**Kick-off: solder paste dispensing module**

A maker of vehicle charging sockets is adding assembly lines. Each line needs a three-axis module that doses solder paste onto the socket's joints. Modules are ordered line by line, 20 a year, and each must run soon after delivery.

**Work**
- Three dots of 0.02 ml per part, in a 10 s line cycle. Dots land within 0.1 mm, and their volume holds within 5%.
- Work area 90 x 90 mm. The joints lie 130 mm above the line's table. The needle then lifts 50 mm so that parts can pass.
- Parts sit up to 1 mm high or low. The module measures each one without touching it.
- Payload 2 kg.
- Paste comes in 30 ml cartridges, fed at up to 6 bar. One cartridge lasts at least an hour.

**Fit**
- The table has two rows of M6 threads, 123 mm apart, three to a row at 99 mm pitch. Each row has one 8 mm dowel, 49 mm from its middle thread: toward the work in the left row, away from it in the right.
- The work area's centre is 90 mm to the right of the pattern's middle and 180 mm in front of it.
- The foot covers at most 200 x 250 mm. The whole module, moving, stays within 600 x 600 mm and 700 mm high.
- At most 25 kg.
- Drives and controls stand in the line's cabinet (220 V single phase, 24 V, air). The module unplugs at one place.

**Use**
- Whatever touches paste is cleaned every shift. It goes back with the needle's height within 0.1 mm, without re-teaching.
- Nothing may drop when power fails.

This is a mid-priced product, and lost line time costs the customer more than the purchase. We build special machines, with two fitters for this job. Tooling money covers only simple tools that several pieces share.

---

**What three dots in ten seconds ask**

I allow 0.7 s to measure, 1.9 s a dot (0.7 travel, 0.4 down, 0.4 dose, 0.4 up) and 0.5 s to return: 0.7 + 3 x 1.9 + 0.5 = 6.9 s. Crossing 90 mm in 0.7 s takes 4 x 0.09 / 0.7² = 0.73 m/s². With about 14 kg moving, that is 10 N. Speed is therefore easy. The hard loads are a head that hangs far in front of its foot, and a runaway axis.

**Reaching over the work from behind it**

All the bolts lie behind the work, so a gantry with feet on both sides has nothing to stand on. Moving the part instead would take it off the line. I choose a pedestal with three stacked stages: one toward the work, one across, one upright.

The pedestal is a 170 x 220 x 15 mm base, two 12 mm walls and a 15 mm top plate, with its deck at 176 mm. The walls sit in grooves 2 mm deep, so the screws clamp and the grooves locate.

**Strokes that choose the rails**

Belts are cheaper, but they stretch under the reversals that a 0.1 mm dot has to survive. I use bought U-rail guides with a ground 12 mm ball screw, whose runner block is also the nut. The lead is 10 mm on the level axes (500 mm/s at 3,000 rpm) and 5 mm on the upright one.

- Across: a 200 mm rail with a 66 mm block gives 107.5 mm between limit switches.
- Upright: a 150 mm rail with the same block gives 60.5 mm.
- Toward the work: a 150 mm rail with that block would leave under 80 mm. A 33 mm block, and a table whose wings pass the bearing housing, give 101 mm.

**Holding up an overhanging head**

The short block is poor at resisting tilt. Column, head and payload weigh about 7.5 kg and their centre lies up to about 105 mm beside the first stage's screw, which makes 74 N x 0.105 m = 7.8 N m. A size 15 profile rail on a riser, 63 mm beside the screw, turns this into a couple of about 120 N. Its 57 mm block also resists pitching.

Two parallel guides can fight each other. The riser's shoulder sets the support rail's line, and the rail is tightened only after the saddle has run from end to end.

The saddle, a 15 mm upright and two ribs carry the cross stage. All are milled from 6061. A shoulder sets the saddle, and 4 mm dowels set the upright on it.

**Stopping at 500 mm/s, holding at zero**

Each level axis has a 400 W servo of 1.27 N m. At 90% efficiency it gives 2π x 0.9 x 1.27 / 0.010 = 718 N, and 2,154 N at peak. That is far more than the moves need; I spend it on braking. Counting rotor and screw, the first stage carries about 3.8 J, and 3.8 / 2,154 = 1.8 mm. With about 1 mm for switching delay, that uses 2.8 of the 3 mm between switch and buffers, a thin margin that is to be tested; if it fails, the switches must move inward. If the drive fails, urethane buffers take the blow.

A matched pair of 8 x 22 x 7 angular contact bearings holds each screw. At peak thrust the static safety is 1,450 / (0.33 x 2,154) = 2. The far end floats.

The upright axis has a 100 W servo with a spring brake of 0.32 N m. It holds 2π x 0.32 / 0.005 = 400 N, against 33 N for head and payload.

**A dose counted in turns**

Timed air pressure on a syringe is simplest, but the dose drifts as paste warms and the cartridge empties. An open auger leaks back. A progressive cavity pump moves a fixed volume: 4 x 0.4 x 4 x 8 = 51 mm³ a turn. A 0.02 ml dot is then about 140 degrees, and a short reverse turn sucks the thread back.

A 22 mm gear motor gives 0.3 N m at 120 rpm. Pushing against 20 bar takes only 2 x 51 / 2π = 16 N mm; the rest is for rubber friction.

The rotor orbits 0.4 mm off the shaft's axis. A flexible shank, 2.5 mm thick and 61 mm long, takes this up with 3 x 200,000 x 2.5 x 0.4 / 61² = 160 MPa of bending on every turn. A joint would avoid that but trap paste. The rotor is therefore a wearing part, and how many turns it lasts must be tested before release.

The laser height sensor sits 113 mm above the needle tip and reads from 65 to 135 mm. It measures with the needle up to 22 mm above the joint.

**Paste and ten lines on moving stages**

The cartridge rides on the column, near the pump, so its hose is short. On the pedestal, a hose through both chains would hold more paste than it is worth.

Two closed chains, 70 x 43 mm with a 75 mm bend, carry cables of up to 6 mm, which flex at about 12 times their diameter. The lines end in a closed box under the lower tray, with one multi-pole connector that also passes the air.

**Twenty sets a year**

Castings would need patterns for a few dozen pieces, so plates, housings and tables are milled from 6061 and anodised. Trays, chain arm and brackets are laser-cut steel, bent where needed. Covers and sensor tracks are 6063 profiles: one die serves three covers and another six tracks. Most pump bodies are turned, with flats and holes milled after; the square seal and bearing housings are milled. Motors, guides, bearings, chains, rotor and stator are bought, so spares come from stock.

**Building it, and cleaning it every shift**

Each stage is built on the bench on its rail, screwed down on two dowels, then covered. The upright stage's lower buffers stand over its rail screws, so they go in after the screws and come out before them.

For cleaning, two screws free the pump from its cradle. Two faces and a 3 mm pin in a 3.03 mm slot bring it back. The cap nut opens the stator end, four long screws the chamber, and the hose pulls off, so all that touches paste can be reached. How long this takes is to be tried.

**Check against the brief**

The model does not yet include any of the changes named below: it has no touch switch, and still has the 107.5 x 101 mm strokes, the large servos and the second guide.

- Work area: met, 107.5 x 101 mm between switches for 90 x 90, centred as asked.
- Needle height: met, from 122 to 183 mm above the table; 129 to 181 is needed.
- Cycle: 6.9 s by calculation; to be tested.
- Dot position and volume: to be tested.
- Measuring each part: met for one reading a part, if the part reaches into the sensor's field; missed for any other part. The sensor sits 58 mm left of the needle and 15 mm behind it, so it reaches only about the left 40 mm and rear 80 mm of the area. Joints elsewhere rely on a reading taken there. This is the price of mounting both side by side. Before release the buyer must say whether every socket reaches into that field; if not, the cross stroke must grow by about 50 mm (58 less the 9 it has to spare) and the stroke toward the work by about 10 mm (15 less 5.5), which costs space and mass; both, and the tilt from a head 50 mm further out, must then be checked.
- Payload 2 kg: met by drive and brake, 360 and 400 N against 33 N; stiffness to be tested.
- Feed at 6 bar: met for the cartridge, rated at 7 bar; lip seals and hose joints are to be tested. The standing stator holds only about 2 bar by estimate, so the dosing controller in the line's cabinet gives 5 bar while the rotor turns and less than 2 bar between dots.
- Cartridge life: met. 30 / 0.06 = 500 parts, or 83 minutes; about 67 for the first after each cleaning, which also fills hose and pump.
- Table pattern and foot: met in size and place, 170 x 220 mm of 200 x 250. Both dowel holes are still round and 8.00 mm; to slip over the table's dowels they need play, and one must become a slot.
- Space: met, about 500 x 525 mm of 600 x 600 at the ends of travel. The upright motor ends at 555 mm, and the pump's cable loop rises to about 600, below the 700 allowed.
- Mass: met. I plan 18 kg; adding up the pieces comes nearer 20, still under 25.
- One plug: met, all lines and the air end in the box's connector.
- Power failure: met for the head by the spring brake. Not shown for paste: the controller's vent valve must open without current, as the standing stator can't hold 5 bar.
- Needle height after cleaning: to be tested with the same needle, missed with a new one. The pin has 0.03 mm of play, but the needle sits on a 6% cone, where 0.006 mm of diameter shifts it by 0.1 mm. New needles vary by more than that and need a fresh zero. Before release the module must get a touch switch that swings in under the needle after each cleaning, while no part is there, to find that zero by itself. The needle reaches at most 9 mm past the work area, so a fixed switch would stand in the parts' way. Still to be worked out are where the switch's arm pivots, how it returns to the same height well within 0.1 mm, its wires through the one plug, and an interlock that holds the parts back while it is in.
- Price: not costed. The large servos and the second guide are where money could come out, but only if smaller motors still brake within the 3 mm and the first stage still bears the tilt.
- Running soon after delivery: open. The two fitters' hours and the set-up time on the line are to be worked out.

design.py (build123d, millimetres) builds the pieces and their assembly, and ends with product, the parts list, where each made piece names the folder of its shop programs. Its other words: bodies: what moves as one, the first standing still; joins: how the copies of a body hold; joints: a tree, each at 0 in the pose drawn; stops: copies that meet at the end of a range; loops: pins that close a linkage; couples: gears, screws, belts and cables; cables: drawn only; order: each copy with the way it comes from, and how far; show: about six seconds of the product at work; stands: false if it is held, hung or bolted down; mounted: what a wall, door or bench holds; yearly: how many are made in a year; spec: the ratings, loads, sizes and flows of such a product; drives: what moves each axis; tools: tool points with their payload; tolerances: datums, sizes and fits that matter, by piece. Part 1 of 4:

FILE: design.py
"""Three-axis solder paste dispensing module: three ball screw stages on a pedestal carry a progressive cavity pump and a laser height sensor."""
from dataclasses import dataclass, replace
from itertools import accumulate
from math import cos, pi, radians, sin, tan

from build123d import *


# ---------------------------------------------------------------- standards and hole tables
WAYS = {"+X": (1, 0, 0), "-X": (-1, 0, 0), "+Y": (0, 1, 0), "-Y": (0, -1, 0), "+Z": (0, 0, 1), "-Z": (0, 0, -1)}
BOTH = (-1, 1)
PITCH = {2: 0.4, 2.5: 0.45, 3: 0.5, 4: 0.7, 5: 0.8, 6: 1}
CLEARANCE = {2: 2.4, 2.5: 2.9, 3: 3.4, 4: 4.5, 5: 5.5, 6: 6.6}  # ISO 273, medium
COUNTERBORE = {3: 5.8, 4: 8, 5: 9.5, 6: 11}
CAP_HEAD = {2: (3.8, 1.5), 3: (5.5, 2.5), 4: (7, 3), 5: (8.5, 4), 6: (10, 5)}  # ISO 4762: head, key
BUTTON_HEAD = {2.5: (4.7, 1.4, 1.5), 3: (5.7, 1.65, 2), 4: (7.6, 2.2, 2.5)}  # ISO 7380: head, height, key
SUNK_HEAD = 2.24  # ISO 10642: head over thread
DRILL_POINT = 0.3  # length of a 118 degree point over its diameter
FIT = 0.05  # play of a register
PIN, PIN_SLIP = (3, 8), 3.03  # ISO 2338 dowel, and its hole in the piece that is pushed onto it
DOWEL, DOWEL_SLIP, DOWEL_DEPTH = (4, 10), 4.02, 5.5  # the same for the pairs that set the guides and the pump square
HERE = Location()


@dataclass(frozen=True)
class Holes:
    """Like holes, entered from the face that looks along side. size is the screw or pin that they are for."""
    side: str
    at: list
    size: float
    depth: float
    kind: str = "clear"  # clear, drill, ream or tap
    through: bool = True
    recess: float = 0  # depth of the counterbore
    sunk: bool = False
    fine: float = 0  # pitch, if not coarse

    @property
    def d(self):
        return CLEARANCE[self.size] if self.kind == "clear" else self.size

    @property
    def pitch(self):
        return self.fine or PITCH[self.size]

    @property
    def drill(self):
        if self.kind == "tap":
            return round((self.size - self.pitch) * 20) / 20
        return round(self.d - 0.2, 1) if self.kind == "ream" else self.d

    @property
    def drill_depth(self):
        return self.depth + (1.6 * self.pitch if self.kind == "tap" else 0.6 if self.kind == "ream" else 0)

    def frames(self, below=0):
        return [Location(Plane(p, z_dir=WAYS[self.side])) * Pos(0, 0, -below) for p in self.at]

    def seats(self):
        return self.frames(self.recess)

    def reversed(self):
        return replace(self, side={"+": "-", "-": "+"}[self.side[0]] + self.side[1])


def beneath(holes, upper, lower, depth, through=False):
    """The threads in the piece at lower that meet the clearance holes of the piece at upper."""
    frames = [lower.inverse() * upper * f for f in holes.frames(holes.depth)]
    side = max(WAYS, key=lambda name: frames[0].z_axis.direction.dot(Vector(WAYS[name])))
    return Holes(side, [tuple(round(v, 3) for v in f.position) for f in frames], holes.size, depth, "tap", through)


def bolted(holes, upper, lower, sheet):
    """The clearance holes that carry on through the sheet at lower."""
    return replace(beneath(holes, upper, lower, sheet, True), kind="clear")


def dowel_holes(side, at):
    return Holes(side, at, DOWEL_SLIP, DOWEL_DEPTH, "ream", False)


def dowel_seats(holes, upper, lower):
    """The holes in the piece at lower whose dowels enter the piece at upper."""
    return replace(beneath(replace(holes, depth=0), upper, lower, DOWEL_DEPTH), size=DOWEL[0], kind="ream").reversed()


def lying(point, face, toward):
    """A place at point, with its z along face and its x along toward."""
    return Location(Plane(point, WAYS[toward], WAYS[face]))


def grid(xs, ys, zs):
    return [(x, y, z) for x in xs for y in ys for z in zs]


def apart(span, middle=0):
    return middle - span / 2, middle + span / 2


# Earth lugs and screw-on cable ties: the lead runs along y, beside the screw
LEAD_ASIDE = 8
LUG, LUG_THICK, LUG_BARREL, LUG_RISE = 8, 0.8, (4.4, 6), 2.4
STRAP_TAB, STRAP_THICK, STRAP_WIDTH, STRAP_LOOP, STRAP_RISE, STRAP_THREAD = 8, 1.5, 4, 6, 4, 5.5
EARTH_SCREW, STRAP_SCREW = Holes("+Z", [(0, 0, LUG_THICK)], 4, LUG_THICK), Holes("+Z", [(0, 0, STRAP_THICK)], 3, STRAP_THICK)

# ---------------------------------------------------------------- pedestal
DEPTH = 220
PLATE = 15
GROOVE = 2  # of the grooves and the shoulder that locate the walls, and the plates on the tables; a plate is pushed against one flank as it is screwed down
BASE_WIDTH, BASE_CORNER = 170, 3
WALL, WALL_HEIGHT, WALL_SPAN = 12, 150, 108
WALL_WINDOW = (160, 90, 10)
PEDESTAL_X = 13
TOP_WIDTH, TOP_CORNER = 132, 2
DECK = 2 * PLATE + WALL_HEIGHT - 2 * GROOVE
WALL_SCREW_Y = (-90, 0, 90)
ANCHOR_X, ANCHOR_Y, ANCHOR_PIN_Y = (-75, 48), (-99, 0, 99), 49
TOP_AT = Pos(PEDESTAL_X, 0, DECK - PLATE)
WALLS_AT = [Pos(x, 0, PLATE - GROOVE + WALL_HEIGHT / 2) for x in apart(WALL_SPAN, PEDESTAL_X)]
BASE_ANCHORS = Holes("+Z", grid(ANCHOR_X, ANCHOR_Y, [PLATE]), 6, PLATE, recess=6.5)
BASE_PINS = Holes("+Z", [(x, s * ANCHOR_PIN_Y, PLATE) for x, s in zip(ANCHOR_X, BOTH)], 8, PLATE, "ream")
BASE_SCREWS = Holes("-Z", grid(apart(WALL_SPAN, PEDESTAL_X), WALL_SCREW_Y, [0]), 6, PLATE - GROOVE, recess=6.5)
TOP_SCREWS = Holes("+Z", grid(apart(WALL_SPAN), WALL_SCREW_Y, [PLATE]), 6, PLATE - GROOVE, recess=6.5)
WALL_THREADS = [beneath(replace(h, at=h.at[:3]), at, WALLS_AT[0], 12) for h, at in ((BASE_SCREWS, HERE), (TOP_SCREWS, TOP_AT))]
TOP_EDGE_THREADS = Holes("-X", grid([-TOP_WIDTH / 2], WALL_SCREW_Y, [PLATE / 2]), 4, 8, "tap", False)

# ---------------------------------------------------------------- a stage: x from the bearing housing along the rail, z up from the rail's underside
RAIL_WIDTH, RAIL_HEIGHT, RAIL_FLOOR, RAIL_CHANNEL = 60, 23, 8, 40
SHORT_RAIL, LONG_RAIL = 150, 200
RACE_HEIGHT, BALL = 16, 4
RAIL_SCREW_END, RAIL_SCREW_SPAN = 10, 30
AXIS = 23  # height of the screw
BODY_WIDTH, BODY_LOW, BODY_TOP, BODY_CORNER = 59, 0.5, 43.5, 1
HOUSING, HOUSING_FLANGE, HOUSING_BLOCK = 59, 10, 15.5
SIDE_WINDOW_TOP, SIDE_WINDOW_RADIUS = 34, 2
TOP_WINDOW = (30, 41, 3.5)
COUPLING_BORE = 36
END_PLATE, END_NOTCH, END_NOTCH_DEPTH = 11, 6.2, 3.5
THRUST_BEARING = (8, 12, 22, 7)  # 708A: bore, inner ring, outside, width; static safety 2 at the peak thrust of 2154 N
END_BEARING = (6, 8.2, 13, 5)  # 686
THRUST_SHOULDER, END_RELIEF, END_FLOAT = 18, 10, 0.5
RETAINER, RETAINER_FLATS, RETAINER_THICK = 39, 27, 3
RETAINER_GAP = 0.2  # the outer ring stands proud, and the retainer's screws at 0.5 N m clamp it with 3.3 kN
RETAINER_POCKET, RETAINER_POCKET_DEPTH = (RETAINER + 1, RETAINER_FLATS + 1, 6), 0.5  # lets the retainer follow the narrowest pair of ISO 492
THRUST_X = RETAINER_GAP - 2 * THRUST_BEARING[3]
SPACER_RING = (8.05, 11.5, 3.5)  # bore, outside, length
SCREW, SCREW_TAIL, SCREW_THREAD_END, SCREW_SEAT = 12, 33, 23, 6
BLOCK_WIDTH, BLOCK_LOW, BLOCK_TOP, BLOCK_CORNER, BLOCK_CAP = 39, 9.5, 35, 1.5, 4
BLOCK_NOSE, BLOCK_SCREW_Y, BLOCK_CAP_SCREW_Y, NIPPLE_HEIGHT = 33, apart(31), apart(25), 29  # the nose counts from the table's middle
TABLE_LENGTH, TABLE_WIDTH, TABLE_LOW, TABLE_TOP = 52, 86, 23.5, 48
TABLE_GAP, TABLE_WEB_TOP, TABLE_STEP, TABLE_STEP_TOP, TABLE_CORNER = 63, 42.5, 54, 27.5, 3.5
TABLE_PATTERN = (30, 74)
COVER_WIDTH, COVER, COVER_GROOVE, COVER_GROOVE_DEPTH, COVER_GROOVE_SPAN = 61, 3, 6.4, 1.4, 24
# A pair of buffers stops X from 500 mm/s, 3.8 J, within 2.8 mm and with 2.7 kN; the long pair at the foot of Z keeps the tool plate off the X cover
BUFFER, SHORT_BUFFER, LONG_BUFFER, BUFFER_STEM, BUFFER_POCKET = 10, 9, 15, 3, (12.5, 5.5)
ADAPTER, ADAPTER_NOTCH, ADAPTER_NOTCH_DEPTH, ADAPTER_RECESS = 19, 8, 9, 3.5
TRACK_AXIS, TRACK_HEIGHT, TRACK_DEPTH, TRACK_WALL, TRACK_LIP, TRACK_MOUTH = 14.5, 12, 7, 1.2, 1, 5.2
STUB_TRACK = 50
STRIP = (28, 9, 3)  # the nut behind a sensor
SENSOR_LENGTH, SENSOR_PLATE, SENSOR_SPAN, SENSOR_PLUG = 26, 2, 19, (16, 5.5, -8)
FLAG_WIDTH, FLAG_FOOT, FLAG_DROP, FLAG_SHEET = 15, 12, 12.5, 1
FLAG_X = {-1: -4.5, 1: 12}  # along the table, on its near and far wing


@dataclass(frozen=True)
class Servo:
    frame: float
    length: float
    flange: float
    pilot: float
    circle: float
    screw: float
    shaft: float
    shaft_length: float
    encoder: float
    plugs: tuple  # power, encoder: middle behind the flange's face, length, width
    plug_height: float

    @property
    def holes(self):
        across = apart(self.circle * cos(radians(45)))
        return Holes("-X", grid([-self.flange], across, across), self.screw, self.flange)


SERVO_60 = Servo(60, 119, 7.5, 50, 70, 5, 14, 30, 34, ((64, 31, 20), (106, 22, 24)), 13)
SERVO_40 = Servo(40, 109, 6, 30, 46, 4, 8, 25, 24, ((58, 24, 16), (96, 18, 18)), 10)
LARGE_COUPLING, SMALL_COUPLING = (34, 37), (19, 20)  # across, long
COUPLING_X = -24
RING_LENGTH = 5  # centres the small motor


@dataclass(frozen=True)
class Block:
    """A runner block, which is the ball screw's nut too, and the web of the table that sits on it."""
    length: float
    web: float
    screw_x: tuple

    @property
    def back(self):
        return TABLE_LENGTH / 2 - self.web

    @property
    def screws(self):
        return Holes("+Z", grid(self.screw_x, BLOCK_SCREW_Y, [TABLE_WEB_TOP]), 4, TABLE_WEB_TOP - BLOCK_TOP, recess=4)

    @property
    def threads(self):
        return beneath(self.screws, HERE, HERE, 7.6)

    @property
    def buffers(self):
        return Holes("-X", grid([self.back], apart(47), [37]), BUFFER_STEM, BUFFER_STEM + 0.5, "drill", False)


SHORT_BLOCK, LONG_BLOCK = Block(33, 23.5, (8, 21)), Block(66, TABLE_LENGTH, apart(30))


@dataclass(frozen=True)
class Stage:
    name: str
    at: Location
    rail: float
    block: Block
    lead: float
    table_x: float
    servo: Servo
    sensors: tuple  # home, limit, limit: side, place along the rail; a limit trips at least 3 before the buffers, and the drive stops within 2.8
    flags: tuple
    buffers: tuple  # length of the pair behind the table, and of the pair in the end plate

    @property
    def table(self):
        return self.at * Pos(self.table_x, 0, 0)

    @property
    def end(self):
        return self.at * Pos(self.rail, 0, 0)

    @property
    def motor(self):
        return self.at * Pos(-HOUSING - ADAPTER * (self.servo is SERVO_60), 0, AXIS)

    @property
    def travel(self):
        return self.buffers[0] - self.block.back - self.table_x, self.rail + BUFFER_POCKET[1] - self.buffers[1] - BLOCK_NOSE - self.table_x

    def on_axis(self, x):
        return self.at * Location((x, 0, AXIS), (0, 90, 0))

    def on_side(self, side, x, out):
        return self.at * Location((x, side * (RAIL_WIDTH / 2 + out), TRACK_AXIS), (0, 0, 90 - 90 * side))

    def point(self, x, y, z):
        return [round(v, 2) for v in (self.at * Pos(x, y, z)).position]

    def way(self, x, y, z):
        return [round(a - b, 2) for a, b in zip(self.point(x, y, z), self.point(0, 0, 0))]


def flag_at(side):
    return Location((FLAG_X[side], side * TABLE_WIDTH / 2, TABLE_LOW), (0, 0, 90 - 90 * side))


def rail_holes(length):
    return Holes("+Z", grid((RAIL_SCREW_END, length - RAIL_SCREW_END), apart(RAIL_SCREW_SPAN), [RAIL_FLOOR]), 5, RAIL_FLOOR, recess=4.5)


def rail_dowels(length):
    return dowel_holes("-Z", grid((RAIL_SCREW_END, length - RAIL_SCREW_END), [0], [0]))


def clamp_screws(coupling):
    """How far a coupling's two screws lie beside its axis, and from its end."""
    d, length = coupling
    return [(round(d / 3), length / 6), (round(d / 3), 5 * length / 6)]


def cover_holes(length):
    floor = COVER - COVER_GROOVE_DEPTH
    return Holes("+Z", grid(apart(length + END_PLATE), apart(COVER_GROOVE_SPAN), [floor]), 3, floor)


def track_holes(length):
    return Holes("+Y", grid(apart(max(length - 50, 30)), [TRACK_WALL], [0]), 2.5, TRACK_WALL)


RAIL_END_Y, RAIL_END_Z, RAIL_PIN_Y = apart(53), (4.5, 16.5), apart(14)
HOUSING_SCREWS = Holes("-X", grid([-HOUSING_BLOCK], RAIL_END_Y, RAIL_END_Z), 3, HOUSING_BLOCK)
HOUSING_KEYWAYS = Holes("-X", grid([-HOUSING], RAIL_END_Y, RAIL_END_Z), 3.4, HOUSING_FLANGE, "drill")  # for the hexagon key
CLAMP_KEYWAY = Holes("-Z", [(COUPLING_X - along, aside, BODY_LOW) for aside, along in clamp_screws(LARGE_COUPLING)[1:]], 4, 11, "drill")  # for the key of the motor's clamp
HOUSING_PINS = Holes("+X", grid([0], RAIL_PIN_Y, RAIL_END_Z[:1]), PIN_SLIP, 4.5, "ream", False)
END_PINS = replace(HOUSING_PINS, side="-X")
END_SCREWS = Holes("+X", grid([END_PLATE - END_NOTCH_DEPTH], RAIL_END_Y, RAIL_END_Z), 3, END_PLATE - END_NOTCH_DEPTH)
END_BUFFERS = Holes("-X", grid(BUFFER_POCKET[1:], apart(28), [AXIS + 3]), BUFFER_STEM, BUFFER_STEM + 0.2, "drill", False)
RETAINER_AT = Pos(0, 0, AXIS)
RETAINER_SCREWS = Holes("+X", grid([RETAINER_THICK], apart(24), apart(15)), 3, RETAINER_THICK, sunk=True)
ADAPTER_AT = Pos(-HOUSING, 0, AXIS)
ADAPTER_SCREWS = Holes("-X", grid([ADAPTER_NOTCH_DEPTH - ADAPTER], apart(51), apart(23)), 4, ADAPTER - ADAPTER_NOTCH_DEPTH)
ADAPTER_PIN_Y = apart(46)
ADAPTER_PINS = Holes("+X", grid([0], ADAPTER_PIN_Y, [0]), PIN_SLIP, 4.5, "ream", False)
ADAPTER_THREADS = beneath(SERVO_60.holes, Pos(-ADAPTER, 0, 0), HERE, 10)
ADAPTER_TIE_THREADS = Holes("-Z", grid([-ADAPTER / 2], apart(30), [-SERVO_60.frame / 2]), 3, STRAP_THREAD, "tap", False)
HOUSING_RAIL_FACE = [HOUSING_PINS, beneath(RETAINER_SCREWS, RETAINER_AT * Pos(-RETAINER_POCKET_DEPTH, 0, 0), HERE, 6)]
HOUSING_MOTOR_FACE = [HOUSING_KEYWAYS, beneath(ADAPTER_SCREWS, ADAPTER_AT, HERE, 7.1), beneath(SERVO_40.holes, ADAPTER_AT, HERE, 7.1),
                      Holes("-X", grid([-HOUSING], ADAPTER_PIN_Y, [AXIS]), PIN[0], 4.5, "ream", False)]
HOUSING_COVER_THREADS, END_COVER_THREADS = [Holes("+Z", grid([x], apart(COVER_GROOVE_SPAN), [BODY_TOP]), 3, 6, "tap", False) for x in apart(END_PLATE)]
TABLE_THREADS = Holes("+Z", grid(*map(apart, TABLE_PATTERN), [TABLE_TOP]), 5, 10, "tap", False)
FLAG_SCREWS = Holes("-Z", grid(apart(7), [-8], [-FLAG_SHEET]), 2.5, FLAG_SHEET)
TABLE_FLAG_THREADS = [beneath(FLAG_SCREWS, flag_at(side), HERE, 5) for side in BOTH]
SENSOR_SCREWS = Holes("+Y", grid(apart(SENSOR_SPAN), [SENSOR_PLATE], [0]), 3, SENSOR_PLATE)
STRIP_THREADS = Holes("+Y", grid(apart(SENSOR_SPAN), [0], [0]), 3, STRIP[2], "tap")

# ---------------------------------------------------------------- the three axes and the plates between them
X_LINE, X_START, SADDLE_Y = -5, 58, -25
UPRIGHT_Y, Y_START, Y_HEIGHT, HEAD_X = -64, -65, 311.5, 86
Z_PLATE, Z_PLATE_HEIGHT = 12, 158
Z_PLATE_Y = UPRIGHT_Y - TABLE_TOP + GROOVE
TOOL_HEIGHT = 296.5
STAGE_X = Stage("X", Location(Plane((X_LINE, X_START, DECK), WAYS["-Y"], WAYS["+Z"])), SHORT_RAIL, SHORT_BLOCK, 10, X_START - SADDLE_Y,
                SERVO_60, ((-1, 24), (1, 14), (1, 130)), BOTH, (SHORT_BUFFER, SHORT_BUFFER))
STAGE_Y = Stage("Y", Location(Plane((Y_START, UPRIGHT_Y, Y_HEIGHT), WAYS["+X"], WAYS["-Y"])), LONG_RAIL, LONG_BLOCK, 10, HEAD_X - Y_START,
                SERVO_60, ((-1, 158), (-1, 41), (1, 180)), BOTH, (LONG_BUFFER, SHORT_BUFFER))
STAGE_Z = Stage("Z", Location(Plane((HEAD_X, Z_PLATE_Y - Z_PLATE, Y_HEIGHT + SHORT_RAIL / 2), WAYS["-Z"], WAYS["-Y"])), SHORT_RAIL, LONG_BLOCK, 5,
                Y_HEIGHT + SHORT_RAIL / 2 - TOOL_HEIGHT, SERVO_40, ((1, 86), (1, 48.5), (1, 124)), (1,), (LONG_BUFFER, LONG_BUFFER))
STAGES = (STAGE_X, STAGE_Y, STAGE_Z)
LEVEL_STAGES, SHORT_STAGES = (STAGE_X, STAGE_Y), (STAGE_X, STAGE_Z)


def tracks(stage):
    """Length and place of the sensor track on each side of a rail."""
    lengths = (stage.rail, STUB_TRACK if stage is STAGE_Y else stage.rail)
    return [(length, stage.on_side(side, stage.rail - length / 2, 0)) for side, length in zip(BOTH, lengths)]


SUPPORT_X, RISER_WIDTH, RISER_HEIGHT = 58, 20, 24  # faced to bring its block level with the X table
RISER_SHOULDER = 2.5  # the support rail's datum edge
SUPPORT_RAIL = (15, 12.5)  # low profile rail, size 15
SUPPORT_BLOCK, SUPPORT_GAP, SUPPORT_PATTERN = (34, 57, 24), 4.5, 26
RISER_AT = Pos(SUPPORT_X, 0, DECK)
SUPPORT_AT = Pos(SUPPORT_X, 0, DECK + RISER_HEIGHT)
SUPPORT_BLOCK_AT = SUPPORT_AT * Pos(0, SADDLE_Y, 0)
RISER_SCREWS = Holes("+Z", grid([0], (-70, -15, 15, 70), [RISER_HEIGHT]), 5, RISER_HEIGHT, recess=7)
SUPPORT_SCREWS = Holes("+Z", grid([0], range(-90, 91, 60), [SUPPORT_RAIL[1]]), 4, SUPPORT_RAIL[1], recess=5.3)
RISER_THREADS = beneath(SUPPORT_SCREWS, SUPPORT_AT, RISER_AT, 10.5)
RISER_DOWELS = dowel_holes("-Z", grid([0], apart(200), [0]))

SADDLE_X, SADDLE_WIDTH, SADDLE_FRONT, SADDLE_BACK, SADDLE, SADDLE_CORNER = 12, 128, 40, 25, 12, 3
SADDLE_TOP = DECK + TABLE_TOP + SADDLE - GROOVE
SADDLE_AT = Pos(SADDLE_X, SADDLE_Y, SADDLE_TOP - SADDLE)
SADDLE_SHOULDER = X_LINE - TABLE_WIDTH / 2 - SADDLE_X
UPRIGHT_FOOT, UPRIGHT_HEIGHT, UPRIGHT_WAIST, UPRIGHT_ARMS, UPRIGHT_FILLET = 124, 108, 37, (-87, 123), 3.5
UPRIGHT_WINDOW, WINDOW_SILL = (60, 36, 10), 14.5
UPRIGHT_AT = Pos(SADDLE_X, UPRIGHT_Y, SADDLE_TOP)
RIB, RIB_SPAN, RIB_DEPTH, RIB_WINDOW = 10, 88, 48, (24, 36, 4)
RIB_HEIGHT = 63
RIBS_AT = [UPRIGHT_AT * Pos(x, PLATE, 0) for x in apart(RIB_SPAN)]
SADDLE_TABLE_SCREWS = Holes("+Z", grid(apart(TABLE_PATTERN[1], X_LINE - SADDLE_X), apart(TABLE_PATTERN[0]), [SADDLE]), 5, SADDLE - GROOVE, recess=5.5)
SADDLE_BLOCK_SCREWS = Holes("+Z", grid(apart(SUPPORT_PATTERN, SUPPORT_X - SADDLE_X), apart(SUPPORT_PATTERN), [SADDLE]), 4, SADDLE - GROOVE, recess=4.5)
SADDLE_UPRIGHT_SCREWS = Holes("-Z", grid((-50, 0, 50), [UPRIGHT_Y + PLATE / 2 - SADDLE_Y], [GROOVE]), 5, SADDLE - GROOVE, recess=5.5)
SADDLE_RIB_SCREWS = Holes("-Z", grid(apart(RIB_SPAN), [3], [GROOVE]), 5, SADDLE - GROOVE, recess=5.5)
UPRIGHT_RIB_SCREWS = Holes("-Y", grid(apart(RIB_SPAN), [0], (21.5, 57)), 5, PLATE, recess=7)
UPRIGHT_RAIL_THREADS = beneath(rail_holes(LONG_RAIL), STAGE_Y.at, UPRIGHT_AT, PLATE, True)
UPRIGHT_FOOT_THREADS = beneath(SADDLE_UPRIGHT_SCREWS, SADDLE_AT, UPRIGHT_AT, 9.5)
UPRIGHT_FOOT_DOWELS = dowel_holes("-Z", grid(apart(80), [PLATE / 2], [0]))
UPRIGHT_RAIL_DOWELS = dowel_seats(rail_dowels(LONG_RAIL), STAGE_Y.at, UPRIGHT_AT)
SADDLE_DOWELS = dowel_seats(UPRIGHT_FOOT_DOWELS, UPRIGHT_AT, SADDLE_AT)
RIB_TIE_THREADS = Holes("+Z", grid([0], (18, 36), [RIB_HEIGHT]), 3, STRAP_THREAD, "tap", False)
RIB_EDGE_THREADS = [beneath(replace(SADDLE_RIB_SCREWS, at=SADDLE_RIB_SCREWS.at[:1]), SADDLE_AT, RIBS_AT[0], 9.5),
                    beneath(replace(UPRIGHT_RIB_SCREWS, at=UPRIGHT_RIB_SCREWS.at[:1]), UPRIGHT_AT, RIBS_AT[0], (RIB_DEPTH - RIB_WINDOW[0]) / 2, True),
                    beneath(replace(UPRIGHT_RIB_SCREWS, at=UPRIGHT_RIB_SCREWS.at[1:2]), UPRIGHT_AT, RIBS_AT[0], 10)]

Z_PLATE_AT = Pos(HEAD_X, Z_PLATE_Y, Y_HEIGHT)
Z_PLATE_SCREWS = Holes("-Y", grid(apart(TABLE_PATTERN[0]), [-Z_PLATE], apart(TABLE_PATTERN[1])), 5, Z_PLATE - GROOVE, recess=5.5)
Z_PLATE_RAIL_THREADS = beneath(rail_holes(SHORT_RAIL), STAGE_Z.at, Z_PLATE_AT, Z_PLATE, True)
Z_PLATE_DOWELS = dowel_seats(rail_dowels(SHORT_RAIL), STAGE_Z.at, Z_PLATE_AT)
TOOL_PLATE, TOOL_PLATE_SIZE, TOOL_PLATE_SHIFT, PLATE_CORNER = 10, 100, 2, 1
TOOL_Y = Z_PLATE_Y - Z_PLATE - TABLE_TOP + GROOVE
TOOL_AT = Pos(HEAD_X, TOOL_Y, TOOL_HEIGHT)
TOOL_SCREWS = Holes("-Y", grid(apart(TABLE_PATTERN[1]), [-TOOL_PLATE], apart(TABLE_PATTERN[0])), 5, TOOL_PLATE - GROOVE, recess=5.2)
TOOL_SPARE_THREADS = Holes("-Y", grid(apart(60, TOOL_PLATE_SHIFT), [-TOOL_PLATE], apart(88)), 6, TOOL_PLATE - GROOVE, "tap")
LASER = (44, 20, 25)
LASER_AT = TOOL_AT * Pos(-23.5, -TOOL_PLATE, -34)
LASER_SCREWS = Holes("-Y", [(s * 18.5, -LASER[1], -s * 9) for s in BOTH], 3, LASER[1], recess=5)
LASER_LEAD, LASER_LEAD_ANGLE, LASER_LEAD_LENGTH = (18, -LASER[1] / 2, 8.5), 50, 27
TOOL_LASER_THREADS = beneath(LASER_SCREWS, LASER_AT, TOOL_AT, 5.8)
TOOL_TIE_THREAD = Holes("-Y", [(26, -TOOL_PLATE, 30)], 3, STRAP_THREAD, "tap", False)

# ---------------------------------------------------------------- cable chains, trays and the tall bracket
CHAIN_WIDTH, CHAIN_HEIGHT, CHAIN_RADIUS, LOWER_RUN, UPPER_RUN = 70, 43, 75, 200, 100
BEND_LINKS, LINK_SWING, LINK_CHEEK, LINK_LID, LINK_PIN, LINK_PLAY, LINK_PAD = 5, 42, 3, 2, 10, 0.15, 4  # single links
LINK_PITCH = 2 * CHAIN_RADIUS * sin(pi / 2 / BEND_LINKS)
CHAIN_PINS = [(2 * LINK_PITCH, -CHAIN_RADIUS), (LINK_PITCH, -CHAIN_RADIUS),
              *[(-CHAIN_RADIUS * sin(pi * k / BEND_LINKS), -CHAIN_RADIUS * cos(pi * k / BEND_LINKS)) for k in range(BEND_LINKS + 1)], (LINK_PITCH, CHAIN_RADIUS)]
CHAIN_LINE = [(LOWER_RUN, -CHAIN_RADIUS), *CHAIN_PINS, (UPPER_RUN, CHAIN_RADIUS)]
FOOT_AT, *LINKS_AT, HEAD_AT = [Location(Plane((a[0], 0, a[1]), (b[0] - a[0], 0, b[1] - a[1]), (a[1] - b[1], 0, b[0] - a[0]))) for a, b in zip(CHAIN_LINE, CHAIN_LINE[1:])]
FOOT_LENGTH, HEAD_LENGTH = LOWER_RUN - 2 * LINK_PITCH, UPPER_RUN - LINK_PITCH
CHAIN_SCREW_X, CHAIN_SCREW_Y, FOOT_OPENING = (9, 26), apart(32), (34, 84)
FOOT_SCREWS = Holes("-Z", grid(CHAIN_SCREW_X, CHAIN_SCREW_Y, [CHAIN_HEIGHT / 2 - LINK_PAD]), 4, LINK_PAD)
HEAD_SCREWS = Holes("+Z", grid([HEAD_LENGTH - x for x in CHAIN_SCREW_X], CHAIN_SCREW_Y, [LINK_PAD - CHAIN_HEIGHT / 2]), 4, LINK_PAD)
CLAMP, CLAMP_SLIT = 7, (54, 3.5, 1.5)  # a rubber block in each end of a chain grips all its cables
CLAMPS_AT = (FOOT_AT * Location((FOOT_OPENING[1] + CLAMP / 2, 0, 0), (180, 0, 0)), HEAD_AT * Pos(HEAD_LENGTH - sum(CHAIN_SCREW_X) / 2, 0, 0))
LANES = {"earth": 4, "Y power": 6, "Y encoder": 5, "Y sensors": 4, "Z sensors": 4, "height sensor": 4, "pump": 5, "Z power": 6, "Z encoder": 5, "air": 4}  # side by side in a chain
LANE_GAP, CABLE_BEND = 0.7, 20
LANE_EDGES = list(accumulate((d + LANE_GAP for d in LANES.values()), initial=0))
ACROSS = {lane: (a + b - LANE_EDGES[-1]) / 2 for lane, a, b in zip(LANES, LANE_EDGES, LANE_EDGES[1:])}
THIN, THICK = 2, 3  # sheet steel
CHAIN_RISE = CHAIN_RADIUS + CHAIN_HEIGHT / 2
Y_TRAY_TOP = SADDLE_TOP + UPRIGHT_HEIGHT + THIN
X_CHAIN_LINE, X_CHAIN_BEND, Y_CHAIN_BEND, Y_CHAIN_LINE = 141.5, 133, -168, -38
X_CHAIN_AT = Location((X_CHAIN_LINE, X_CHAIN_BEND, DECK + CHAIN_RISE), (0, 0, -90))
Y_CHAIN_AT = Pos(Y_CHAIN_BEND, Y_CHAIN_LINE, Y_TRAY_TOP + CHAIN_RISE)
CHAINS_AT = (X_CHAIN_AT, Y_CHAIN_AT)

X_TRAY_WIDTH, X_TRAY_LENGTH, TRAY_RIM, X_TRAY_SKIRT, TRAY_CORNER, SKIRT_HOLES = 102, 280, 9.5, 16, 2, -10.5
X_TRAY_AT = Pos(PEDESTAL_X + TOP_WIDTH / 2, -DEPTH / 2, DECK)
X_TRAY_SCREWS = Holes("+X", grid([THIN], [DEPTH / 2 + y for y in (-75, 20, 102)], [SKIRT_HOLES]), 4, THIN)
X_TRAY_SLOT, X_TRAY_SLOT_AT = (20, 57.5, 3), Location((X_CHAIN_LINE - X_TRAY_AT.position.X, 106, 0), (0, 0, 90))
# The connector's terminals lie in a closed box, whose lid is the tray
BOX, BOX_ROOM, BOX_FLOOR, BOX_CORNER = (93, 64, 36), (87, 52, 10), 6, 2
BOX_X, BOX_Y, BOX_WALL = 131.5, 75, (BOX[1] - BOX_ROOM[1]) / 2
BOX_AT = Pos(BOX_X, BOX_Y, DECK - THIN)
BOX_SCREWS = Holes("+Z", grid(*map(apart, (83, 54), tuple((X_TRAY_AT.inverse() * BOX_AT).position)), [0]), 3, THIN, sunk=True)
SOCKET, SOCKET_CUTOUT = (93, 43, 29), (74, 37, 6)  # bulkhead housing, size 10 B
SOCKET_FLANGE, SOCKET_INSERT, SOCKET_WELL = 4, (65, 35, 2), 10
SOCKET_AT = BOX_AT * Pos(0, 0, -BOX[2])
SOCKET_SCREWS = Holes("-Z", grid(apart(83), apart(32), [-SOCKET_FLANGE]), 3, SOCKET_FLANGE)
ENTRY, ENTRY_THICK, ENTRY_WINDOW, ENTRY_Z = (80, 26, 4), 5, (60, 18, 4), -BOX[2] / 2
ENTRY_ROW = {lane: 4.5 * (-1) ** n for n, lane in enumerate(LANES)}
ENTRY_AT = BOX_AT * Pos(0, -BOX[1] / 2, ENTRY_Z)
ENTRY_SCREWS = Holes("-Y", grid(apart(70), [-ENTRY_THICK], [0]), 3, ENTRY_THICK)
BOX_GLANDS = Holes("+Y", grid(range(-30, 31, 20), [BOX[1] / 2], [ENTRY_Z]), 12, BOX_WALL + 0.5, "tap", fine=1.5)
CABLE_GLAND = 22
BOX_LID_THREADS, BOX_FLOOR_THREADS = beneath(BOX_SCREWS, X_TRAY_AT, BOX_AT, 7), beneath(SOCKET_SCREWS, SOCKET_AT, BOX_AT, BOX_FLOOR, True)
BOX_ENTRY_THREADS = beneath(ENTRY_SCREWS, ENTRY_AT, BOX_AT, BOX_WALL + 0.5, True)
HUB = (14, 54, 14)  # sensor distributor
HUB_SCREWS = Holes("+Z", grid([0], apart(46), [HUB[2]]), 3, HUB[2], recess=1)
Y_TRAY_LENGTH, Y_TRAY_WIDTH = 200, 79
Y_TRAY_AT = Pos(-135, Y_CHAIN_LINE - CHAIN_WIDTH / 2 - THIN, Y_TRAY_TOP)
Y_TRAY_SCREWS = Holes("+Z", grid((90, 104, 176, 192), [UPRIGHT_Y + PLATE / 2 - Y_TRAY_AT.position.Y], [0]), 4, THIN)
Y_TRAY_SLOT, Y_TRAY_SLOT_AT, GROMMET = (20, 39, 3), (121, 46), 1.2
ARM_AT = RIBS_AT[1] * Pos(RIB / 2, RIB_DEPTH, 0)
ARM_TOP, ARM_REACH = DECK + 2 * CHAIN_RADIUS - SADDLE_TOP, 110  # the lower chain's arm
ARM_WEB = [(-13, 22), (5, 22), (70, 70), (70, 84), (33, 84), (33, 76), (-13, 62)]
ARM_SCREWS = Holes("+X", grid([THICK], [-6], (31, 54)), 4, THICK)
ARM_BOLTS = bolted(HEAD_SCREWS, X_CHAIN_AT * HEAD_AT, ARM_AT, THICK)
RIB_ARM_THREADS = beneath(ARM_SCREWS, ARM_AT, RIBS_AT[1], RIB, True)

SHELF_TOP = Y_TRAY_TOP + 2 * CHAIN_RADIUS - THICK
BRACKET_WIDTH, BRACKET_HEIGHT, SHELF_DEPTH, SHEET_CORNER = 70, 119, 146, 3
BRACKET_AT = Pos(57, Z_PLATE_Y, SHELF_TOP)
BRACKET_SCREWS = Holes("+Y", grid((7, 29, 51), [THICK], [-107.5]), 4, THICK)
SHELF_HOLES = Holes("+Z", grid((16, 35), [SHELF_DEPTH - 6], [0]), 3, THICK)
SHELF_TIE_THREADS = Holes("+Z", grid((50, 66), [25], [0]), 3, THICK, "tap")
Z_PLATE_BRACKET_THREADS = beneath(BRACKET_SCREWS, BRACKET_AT, Z_PLATE_AT, Z_PLATE, True)
GUSSET_DEPTH, GUSSET_HEIGHT, GUSSET_TOE, GUSSET_NOSE = 108, 80, 9, 3
GUSSET_AT = BRACKET_AT * Pos(THICK, THICK, -THICK)
STIFFENER = (4, 56)
STIFFENER_AT = GUSSET_AT * Pos(-THICK, 29, 0)
HOLDER_X, HOLDER_Y = 8.5, -83
FORK_AT = Pos(HOLDER_X, HOLDER_Y, SHELF_TOP)
FORK_TIP, FORK_TAIL, FORK_WIDTH, FORK_SLOT = 13, 68, 40, 28.3
FORK_SCREWS = Holes("+Z", grid([61], apart(22), [THICK]), 3, THICK)
HOLDER, HOLDER_HEIGHT, HOLDER_BORE, HOLDER_STEM = 37, 36, 25.2, 19
HOLDER_THREAD, HOLDER_THREAD_END = (28, 1), -6
HOLDER_SLEEVE = (28.1, 30, 8)
HOLDER_NUT, HOLDER_NUT_HEIGHT, HOLDER_NUT_TURN = 35, 8, -6
HOLDER_OUTSIDE = [(HOLDER_THREAD[0] / 2 - 0.5, -HOLDER_STEM), (HOLDER_THREAD[0] / 2, 0.5 - HOLDER_STEM), (HOLDER_THREAD[0] / 2, 0), (HOLDER / 2, 0),
                  (HOLDER / 2, HOLDER_HEIGHT - 0.5), (HOLDER / 2 - 0.5, HOLDER_HEIGHT)]
HOLDER_INSIDE = [(HOLDER_BORE / 2, -HOLDER_STEM), (HOLDER_BORE / 2, HOLDER_HEIGHT - 1), (HOLDER_BORE / 2 + 1, HOLDER_HEIGHT)]
CARTRIDGE, CARTRIDGE_BORE, CARTRIDGE_BARREL, CARTRIDGE_LENGTH = 25, 22.5, 100, 115  # 30 cc, of which hose and pump hold 6; it hangs by its ears
CARTRIDGE_EARS, CARTRIDGE_FLANGE, CARTRIDGE_HEAD = (45, 28, 10), 2, 7
LUER_LUGS, LUER_COLLAR = 7.8, 6  # ISO 80369-7
CARTRIDGE_AT = FORK_AT * Pos(0, 0, THICK + HOLDER_HEIGHT)
TOW_LENGTH, TOW_WIDTH = 206, 46  # ties the upper chain to the shelf
TOW_AT = Pos(0, Y_CHAIN_LINE, SHELF_TOP)
TOW_SCREWS = Holes("+Z", grid((72, 95), CHAIN_SCREW_Y, [THICK]), 3, THICK)
TOW_BOLTS = bolted(HEAD_SCREWS, Y_CHAIN_AT * HEAD_AT, TOW_AT, THICK)
ROW_CLAMP, ROW_SLIT, ROW_RISE = (10, TOW_WIDTH, 14), (32, 3.5, 1.5), 9  # two of them hold the cables over the tow plate
ROW_CLAMPS_AT = [TOW_AT * Pos(x, 0, THICK) for x in (-20, 48)]
ROW_SCREWS = Holes("+Z", grid([0], apart(38), [ROW_CLAMP[2]]), 3, ROW_CLAMP[2], recess=1)
LUGS_AT = [X_TRAY_AT * lying((0, 240, SKIRT_HOLES), "-X", "-Z"), TOP_AT * lying((32, DEPTH / 2, PLATE / 2), "+Y", "-Z"), ARM_AT * lying((17, 39, ARM_TOP), "+Z", "-Y"),
           Y_TRAY_AT * lying((179, 67, -THIN), "-Z", "+Y"), TOW_AT * lying((83.5, 17.5, THICK), "+Z", "-Y")]  # their seats are masked bare
X_TRAY_EARTH, TOP_EARTH = bolted(EARTH_SCREW, LUGS_AT[0], X_TRAY_AT, THIN), beneath(EARTH_SCREW, LUGS_AT[1], TOP_AT, 8.5)
ARM_EARTH, Y_TRAY_EARTH, TOW_EARTH = [bolted(EARTH_SCREW, *place) for place in zip(LUGS_AT[2:], (ARM_AT, Y_TRAY_AT, TOW_AT), (THICK, THIN, THICK))]
TOW_THREADS = [beneath(ROW_SCREWS, at, TOW_AT, THICK, True) for at in ROW_CLAMPS_AT]
HUBS_AT = [X_TRAY_AT * Pos(13, 248, 0), UPRIGHT_AT * Location(Plane((0, PLATE, 66), WAYS["+Z"], WAYS["+Y"])), BRACKET_AT * Location((52, THICK, -57), (-90, 0, 0))]
X_TRAY_HUB_BOLTS = bolted(HUB_SCREWS, HUBS_AT[0], X_TRAY_AT, THIN)
X_TRAY_BOLTS = bolted(FOOT_SCREWS, X_CHAIN_AT * FOOT_AT, X_TRAY_AT, THIN)
Y_TRAY_BOLTS = bolted(FOOT_SCREWS, Y_CHAIN_AT * FOOT_AT, Y_TRAY_AT, THIN)
FRONT_BOLTS, REAR_BOLTS = [replace(Y_TRAY_BOLTS, at=Y_TRAY_BOLTS.at[k::2]) for k in (0, 1)]
UPRIGHT_CHAIN_THREADS = beneath(FRONT_BOLTS, Y_TRAY_AT, UPRIGHT_AT, 8)
BRACKET_THREADS = [beneath(h, at, BRACKET_AT, THICK, True) for h, at in ((FORK_SCREWS, FORK_AT), (TOW_SCREWS, TOW_AT), (TOW_EARTH, TOW_AT), (HUB_SCREWS, HUBS_AT[2]))]
UPRIGHT_TRAY_THREADS = beneath(Y_TRAY_SCREWS, Y_TRAY_AT, UPRIGHT_AT, 8)
UPRIGHT_HUB_THREADS = beneath(HUB_SCREWS, HUBS_AT[1], UPRIGHT_AT, 8)
TOP_DECK_THREADS = [beneath(rail_holes(SHORT_RAIL), STAGE_X.at, TOP_AT, 10), beneath(RISER_SCREWS, RISER_AT, TOP_AT, 10)]
TOP_DOWELS = [dowel_seats(rail_dowels(SHORT_RAIL), STAGE_X.at, TOP_AT), dowel_seats(RISER_DOWELS, RISER_AT, TOP_AT)]
TOP_TIE_THREAD = Holes("+Z", [(22, 100, PLATE)], 3, STRAP_THREAD, "tap", False)
TOP_TRAY_THREADS = beneath(X_TRAY_SCREWS, X_TRAY_AT, TOP_AT, 8)

# ---------------------------------------------------------------- the pump: z from the top of its housing
PUMP_SQUARE, PUMP_CORNERS, TIE_SPAN = 30, 38, 22
CRADLE, CRADLE_X, CRADLE_Z, CRADLE_LIP = 10, (-2, 21), (-24, 30), 18
PUMP_X, PUMP_Y, PUMP_Z = 121, TOOL_Y - TOOL_PLATE - CRADLE - PUMP_SQUARE / 2, 288
PUMP_AT = Pos(PUMP_X, PUMP_Y, PUMP_Z)
PUMP_BLOCK, BARREL, BARREL_END, NOSE, NOSE_END = 23, 24.5, -72.5, 19, -85
CHAMBER, CHAMBER_END, THROAT = 10, -16, 6.5
SEAL_HOUSING, BEARING_HOUSING, LANTERN = 14, 15.5, 17.5
LANTERN_Z = SEAL_HOUSING + BEARING_HOUSING
LANTERN_BORE, LANTERN_SPIGOT, LANTERN_ROOF, LANTERN_WINDOW, LANTERN_WINDOW_Z = 22, 7, 8, (16, 11, 3.5), 7.5
TUBE, TUBE_LENGTH, TUBE_BORE, TUBE_CAP = 26, 125, 22.5, 10
TUBE_Z = LANTERN_Z + LANTERN
TUBE_THREAD, CAP_THREAD, SLEEVE_THREAD, PLUG_THREAD = (24, 1), (22, 1), (9, 0.75), (12, 1)
RELIEF = (1.5, 1.4)  # behind a fine thread: wide, under its diameter
INLET_THREAD = (9.728, 0.907)  # G1/8, ISO 228
GEAR_MOTOR, GEAR_MOTOR_LENGTH, GEAR_PILOT, GEAR_SHAFT, GEAR_SHAFT_LENGTH, GEAR_CIRCLE = 22, 88, 12, 5, 13, 17
PUMP_BEARING = (5, 6.9, 11, 5)  # 685
PUMP_SHAFT, PUMP_SEAT, SEAL_SPIGOT, SEAL_WIDTH = PUMP_BEARING[0], PUMP_BEARING[2], 4, 4
GLAND, GLAND_BOSS, GLAND_GAP = 15.5, 2, 1  # takes an O-ring 13 x 1.25
BEARINGS_Z = SEAL_HOUSING + SEAL_SPIGOT
PUMP_SPACER = (5.05, 6.8, 3)
JAW_Z, JAW_HUB, JAW_BODY, JAW_GAP = BEARINGS_Z + 2 * PUMP_BEARING[3] + PUMP_SPACER[2], 10, 5, 5
SHAFT_END, CROSS_PIN, CROSS_PIN_Z = -9.5, (2, 8), -6.5
ROD, ROD_TOP, ROTOR_HEAD, ROTOR_HEAD_Z = 2.5, -14, 8, (-11, -3.5)  # the rotor's flexible shank: 160 MPa of bending, and 147 MPa of shear at the motor's peak
ROTOR, ECCENTRICITY, ROTOR_PITCH, ROTOR_TURNS = 4, 0.4, 4, 6  # 0.05 ml a turn
STATOR, STATOR_LENGTH, STATOR_Z = 14, ROTOR_PITCH * ROTOR_TURNS, -99
CAP_NUT, CAP_FLOOR, FLUTES, FLUTE_TOP, FLUTE_CUTTER, FLUTE_DEPTH = 45.5, 6, 20, 25.5, 6, 0.45
CAP_FLATS, CAP_FLAT_TOP = 23, 8
CAP_Z = BARREL_END - CAP_NUT
STATOR_LINING, STATOR_LIP, STATOR_SQUEEZE = 9, 1.5, 0.3  # the lip at each end is squeezed once the cap nut stops on the barrel
STATOR_SEAT, STATOR_STOP = STATOR_Z - CAP_Z + STATOR_SQUEEZE, STATOR_Z + STATOR_LENGTH - STATOR_SQUEEZE
SLEEVE, SLEEVE_LENGTH, SLEEVE_SEAT = 11, 15.5, 4  # it stays tight on the end piece's shoulder
SLEEVE_Z = CAP_Z + SLEEVE_SEAT - SLEEVE_LENGTH
LUER_TIP, LUER_LENGTH, LUER_TAPER, LUER_Z = 4, 9.5, 0.06, SLEEVE_SEAT - SLEEVE_LENGTH - 2.1  # ISO 80369-7 cone
LOCK_BORE, LOCK_ROOT, LOCK_LEAD, LOCK_GROOVE, LOCK_FLANK, LOCK_DEPTH = 7, 8, 5, 1.5, 25, 5.4  # ISO 80369-7 lock, two starts: it draws the needle on and jacks it off
NEEDLE_HUB, NEEDLE_HUB_LENGTH, NEEDLE_LUG, NEEDLE, NEEDLE_LENGTH = 6.5, 11, (3, 0.8), 1.8, 13
NEEDLE_Z = SLEEVE_Z + 2.4
NEEDLE_TURN = 360 * (NEEDLE_Z - NEEDLE_LUG[1] / 2 - SLEEVE_Z) / LOCK_LEAD
NEEDLE_TIP = PUMP_Z + NEEDLE_Z - NEEDLE_HUB_LENGTH - NEEDLE_LENGTH
PORT_Z, FITTING_LENGTH, BLEED_KNOB, BLEED_SEAT = -11.5, 17, (12, 8), (10.9, 1)
TIES = (apart(TIE_SPAN), apart(TIE_SPAN))
HOUSING_TIES = Holes("-Z", grid(*TIES, [-PUMP_BLOCK]), 3, PUMP_BLOCK, recess=7)
SEAL_TIES = Holes("+Z", grid(*TIES, [SEAL_HOUSING]), 3, SEAL_HOUSING)
BEARING_TIES = Holes("+Z", grid(*TIES, [BEARING_HOUSING]), 3, BEARING_HOUSING, "tap")
LANTERN_TIES = Holes("+Z", grid(*TIES, [LANTERN]), 3, LANTERN, recess=3.3)
GEAR_SCREWS = Holes("-Z", [(GEAR_CIRCLE / 2 * cos(radians(a)), GEAR_CIRCLE / 2 * sin(radians(a)), LANTERN + LANTERN_SPIGOT - LANTERN_ROOF) for a in (90, 210, 330)], 2, LANTERN_ROOF)
INLET = Holes("-X", [(-PUMP_SQUARE / 2, 0, PORT_Z)], INLET_THREAD[0], 6.5, "tap", False, fine=INLET_THREAD[1])
BLEED = Holes("-Y", [(0, -PUMP_SQUARE / 2, PORT_Z + 1)], 8, PUMP_SQUARE / 2 - 2, "tap", False, fine=1)
PUMP_PORTS = [Holes("-X", INLET.at, 4, (PUMP_SQUARE - CHAMBER) / 2 + 1, "drill"), INLET, BLEED]
KEY_PIN = (2, 4)
STATOR_KEY = Holes("+X", [(NOSE / 2, 0, NOSE_END + 2.5)], KEY_PIN[0] - 0.02, (NOSE - STATOR) / 2 + 0.5, "ream")
WEEP_HOLE = Holes("-Y", [(0, -PUMP_SQUARE / 2, 10.5)], 1.5, 11.5, "drill")
PUMP_SCREWS = Holes("+X", grid([CRADLE_X[1]], [4], (SEAL_HOUSING / 2, SEAL_HOUSING + 8)), 4, CRADLE_X[1] - PUMP_SQUARE / 2)
SEAL_MOUNT, BEARING_MOUNT = [beneath(replace(PUMP_SCREWS, at=[p]), HERE, Pos(0, 0, z), 7.1) for p, z in zip(PUMP_SCREWS.at, (0, SEAL_HOUSING))]
CRADLE_SCREWS = Holes("-Y", grid([5], [PUMP_SQUARE / 2], (-17.5, 12.5)), 4, CRADLE, recess=4.5)
TOOL_CRADLE_THREADS = beneath(CRADLE_SCREWS, PUMP_AT, TOOL_AT, TOOL_PLATE - GROOVE, True)
CRADLE_DOWELS = dowel_holes("+Y", grid([12], [PUMP_SQUARE / 2 + CRADLE], (-19.5, 26)))
TOOL_DOWELS = dowel_seats(CRADLE_DOWELS, PUMP_AT, TOOL_AT)
CRADLE_PIN = Holes("-Y", [(4, PUMP_SQUARE / 2, 23)], PIN[0], 5, "ream", False)  # in a level slot of the pump, it gives the needle its height again
PUMP_SLOT, PUMP_SLOT_DEPTH = (5, PIN_SLIP), 3.5

# Turned outlines: radius and height, from the lower end up.
PUMP_OUTSIDE = [(NOSE / 2 - 0.3, NOSE_END), (NOSE / 2, NOSE_END + 0.3), (NOSE / 2, NOSE_END + 4.5), (10.3, NOSE_END + 4.5), (CAP_THREAD[0] / 2, NOSE_END + 5.2),
                (CAP_THREAD[0] / 2, BARREL_END), (BARREL / 2, BARREL_END), (BARREL / 2, -PUMP_BLOCK), (12.5, -PUMP_BLOCK), (PUMP_CORNERS / 2, 4.5 - PUMP_BLOCK),
                (PUMP_CORNERS / 2, 0)]
PUMP_INSIDE = [(STATOR / 2 + 0.5, NOSE_END), (STATOR / 2, NOSE_END + 0.5), (STATOR / 2, STATOR_STOP), (THROAT / 2, STATOR_STOP),
               (THROAT / 2, CHAMBER_END - DRILL_POINT * (CHAMBER - THROAT)), (CHAMBER / 2, CHAMBER_END),
               (CHAMBER / 2, -GLAND_BOSS - GLAND_GAP), (GLAND / 2, -GLAND_BOSS - GLAND_GAP), (GLAND / 2, -0.3), (GLAND / 2 + 0.3, 0)]

SEAL_OUTSIDE = [((GLAND - FIT) / 2, -GLAND_BOSS), ((GLAND - FIT) / 2, 0), (PUMP_CORNERS / 2, 0), (PUMP_CORNERS / 2, SEAL_HOUSING), ((PUMP_SEAT - FIT) / 2, SEAL_HOUSING),
                ((PUMP_SEAT - FIT) / 2, BEARINGS_Z)]
SEAL_INSIDE = [(PUMP_SEAT / 2 + 0.4, -GLAND_BOSS), (PUMP_SEAT / 2, 0.4 - GLAND_BOSS), (PUMP_SEAT / 2, 2 * SEAL_WIDTH - GLAND_BOSS), (4.25, 2 * SEAL_WIDTH - GLAND_BOSS), (4.25, BEARINGS_Z)]
BEARING_OUTSIDE = [(PUMP_CORNERS / 2, 0), (PUMP_CORNERS / 2, BEARING_HOUSING), ((LANTERN_BORE - FIT) / 2, BEARING_HOUSING), ((LANTERN_BORE - FIT) / 2, BEARING_HOUSING + 1)]
BEARING_INSIDE = [(PUMP_SEAT / 2 + 0.4, 0), (PUMP_SEAT / 2, 0.4), (PUMP_SEAT / 2, SEAL_SPIGOT + 2 * PUMP_BEARING[3]), (4.5, SEAL_SPIGOT + 2 * PUMP_BEARING[3]), (4.5, BEARING_HOUSING + 1)]
LANTERN_OUTSIDE = [(PUMP_CORNERS / 2, 0), (PUMP_CORNERS / 2, LANTERN - 3), (14, LANTERN), (TUBE_THREAD[0] / 2, LANTERN), (TUBE_THREAD[0] / 2, LANTERN + LANTERN_SPIGOT - 0.7),
                   (TUBE_THREAD[0] / 2 - 0.7, LANTERN + LANTERN_SPIGOT)]
LANTERN_INSIDE = [(LANTERN_BORE / 2 + 0.3, 0), (LANTERN_BORE / 2, 0.3), (LANTERN_BORE / 2, LANTERN + LANTERN_SPIGOT - LANTERN_ROOF),
                  (GEAR_PILOT / 2, LANTERN + LANTERN_SPIGOT - LANTERN_ROOF), (GEAR_PILOT / 2, LANTERN + LANTERN_SPIGOT)]
TUBE_OUTSIDE = [(TUBE / 2, 0), (TUBE / 2, TUBE_LENGTH - 2.5), (TUBE / 2 - 2.5, TUBE_LENGTH)]
TUBE_HOLES = [Holes("-Z", [(0, 0, 0)], TUBE_BORE, TUBE_LENGTH - TUBE_CAP, "drill", False), Holes("+Z", [(0, 0, TUBE_LENGTH)], PLUG_THREAD[0], TUBE_CAP, "tap", fine=PLUG_THREAD[1])]
TUBE_INSIDE = [(TUBE_THREAD[0] / 2, 0), (TUBE_THREAD[0] / 2, 9), (11.5, 9), (11.5, 11), (TUBE_BORE / 2, 11)]
CAP_OUTSIDE = [(7, 0), (BARREL / 2, 3.5), (BARREL / 2, CAP_NUT)]
CAP_THREAD_DEPTH = 9
CAP_INSIDE = [(SLEEVE / 2 + 0.1, 0), (SLEEVE / 2 + 0.1, CAP_FLOOR), (10.5, CAP_FLOOR), (10.5, CAP_NUT - CAP_THREAD_DEPTH), (CAP_THREAD[0] / 2, CAP_NUT - CAP_THREAD_DEPTH),
              (CAP_THREAD[0] / 2, CAP_NUT)]
END_PIECE_TOP = NOSE_END - CAP_Z - 0.5
END_PIECE_OUTSIDE = [(LUER_TIP / 2, LUER_Z), ((LUER_TIP + LUER_TAPER * LUER_LENGTH) / 2, LUER_Z + LUER_LENGTH), (4, LUER_Z + LUER_LENGTH),
                     (SLEEVE_THREAD[0] / 2, LUER_Z + LUER_LENGTH + 0.5), (SLEEVE_THREAD[0] / 2, SLEEVE_SEAT), (SLEEVE / 2, SLEEVE_SEAT), (SLEEVE / 2, CAP_FLOOR),
                     (10.3, CAP_FLOOR), (10.3, END_PIECE_TOP)]
END_PIECE_INSIDE = [(1, LUER_Z), (1, -2.3), (1.5, -2), (1.5, STATOR_SEAT - 1.9), (3, STATOR_SEAT - 1), (3, STATOR_SEAT),
                    (STATOR / 2, STATOR_SEAT), (STATOR / 2, END_PIECE_TOP - 0.5), (STATOR / 2 + 0.5, END_PIECE_TOP)]
SLEEVE_GROOVES, SLEEVE_GROOVE, SLEEVE_THREAD_DEPTH = (1.5, 7.5), (1.5, 0.2), 8.9
SLEEVE_OUTSIDE = [(SLEEVE / 2, 0), (SLEEVE / 2, SLEEVE_LENGTH)]
SLEEVE_INSIDE = [(LOCK_BORE / 2, 0), (LOCK_BORE / 2, LOCK_DEPTH), (4.125, LOCK_DEPTH), (4.125, SLEEVE_LENGTH - SLEEVE_THREAD_DEPTH),
                 (SLEEVE_THREAD[0] / 2, SLEEVE_LENGTH - SLEEVE_THREAD_DEPTH), (SLEEVE_THREAD[0] / 2, SLEEVE_LENGTH)]
SHAFT_TOP = JAW_Z + JAW_BODY - 0.3
SHAFT_OUTSIDE = [(2.2, SHAFT_END), (PUMP_SHAFT / 2, SHAFT_END + 1), (PUMP_SHAFT / 2, BEARINGS_Z - 2), (3.4, BEARINGS_Z - 2), (3.4, BEARINGS_Z), (PUMP_SHAFT / 2, BEARINGS_Z),
                 (PUMP_SHAFT / 2, SHAFT_TOP - 0.3), (2.2, SHAFT_TOP)]
SHAFT_PIN = Holes("+Y", [(0, PUMP_SHAFT / 2, CROSS_PIN_Z)], CROSS_PIN[0] - 0.02, PUMP_SHAFT, "ream")
BLEED_LENGTH = 10
BLEED_THREAD = (BLEED.size, BLEED.pitch)
BLEED_OUTSIDE = [(BLEED.size / 2 - 0.7, -BLEED_LENGTH), (BLEED.size / 2, 0.7 - BLEED_LENGTH), (BLEED.size / 2, 0), (BLEED_KNOB[0] / 2, 0), (BLEED_KNOB[0] / 2, BLEED_KNOB[1] - 0.6),
                 (BLEED_KNOB[0] / 2 - 0.6, BLEED_KNOB[1])]
BLEED_WAY = Holes("-Z", [(0, 0, -BLEED_LENGTH)], 2, BLEED_LENGTH, "drill", False)  # half a turn lifts the knob off its O-ring and opens this way
BLEED_PORT = Holes("+X", [((BLEED.size - RELIEF[1]) / 2, 0, -RELIEF[0] / 2)], 1.2, BLEED.size - RELIEF[1], "drill")
BLEED_DIMPLE = Holes("+Z", [(0, 0, BLEED_KNOB[1])], 2, 2, "drill", False)


# ---------------------------------------------------------------- features that many pieces share
HANGING = (Align.CENTER, Align.CENTER, Align.MAX)
STANDING = (Align.CENTER, Align.CENTER, Align.MIN)
CUT = Mode.SUBTRACT


def slab(xs, ys, zs, mode=Mode.ADD):
    with Locations((min(xs), min(ys), min(zs))):
        Box(*(abs(b - a) for a, b in (xs, ys, zs)), align=Align.MIN, mode=mode)


def round_x(d, xs, y=0, z=0, mode=Mode.ADD):
    with Locations((sum(xs) / 2, y, z)):
        Cylinder(d / 2, abs(xs[1] - xs[0]), rotation=(0, 90, 0), mode=mode)


def round_z(d, zs, mode=Mode.ADD):
    with Locations((0, 0, min(zs))):
        Cylinder(d / 2, abs(zs[1] - zs[0]), align=STANDING, mode=mode)


def cut_holes(*tables):
    for h in tables:
        with Locations(*h.frames()):
            Cylinder(h.d / 2, h.depth, align=HANGING, mode=CUT)
            if h.recess:
                Cylinder(COUNTERBORE[h.size] / 2, h.recess, align=HANGING, mode=CUT)
            if h.sunk:
                Cone(0, SUNK_HEAD * h.size / 2, SUNK_HEAD * h.size / 2, align=HANGING, mode=CUT)
            if not h.through:
                Cylinder(h.drill / 2, h.drill_depth, align=HANGING, mode=CUT)
                with Locations((0, 0, -h.drill_depth)):
                    Cone(0, h.drill / 2, DRILL_POINT * h.drill, align=HANGING, mode=CUT)


def outline(plane, points):
    with BuildSketch(plane) as sketch:
        with BuildLine():
            Polyline(*points, close=True)
        make_face()
    return sketch.sketch


def panel(plane, xs, ys, corner=0):
    """A rectangle with chamfered corners."""
    with BuildSketch(plane) as sketch:
        with Locations((xs[0], ys[0])):
            Rectangle(xs[1] - xs[0], ys[1] - ys[0], align=Align.MIN)
        if corner:
            chamfer(sketch.vertices(), corner)
    return sketch.sketch


def window(plane, size, centre=(0, 0)):
    with BuildSketch(plane) as sketch:
        with Locations(centre):
            RectangleRounded(*size)
    return sketch.sketch
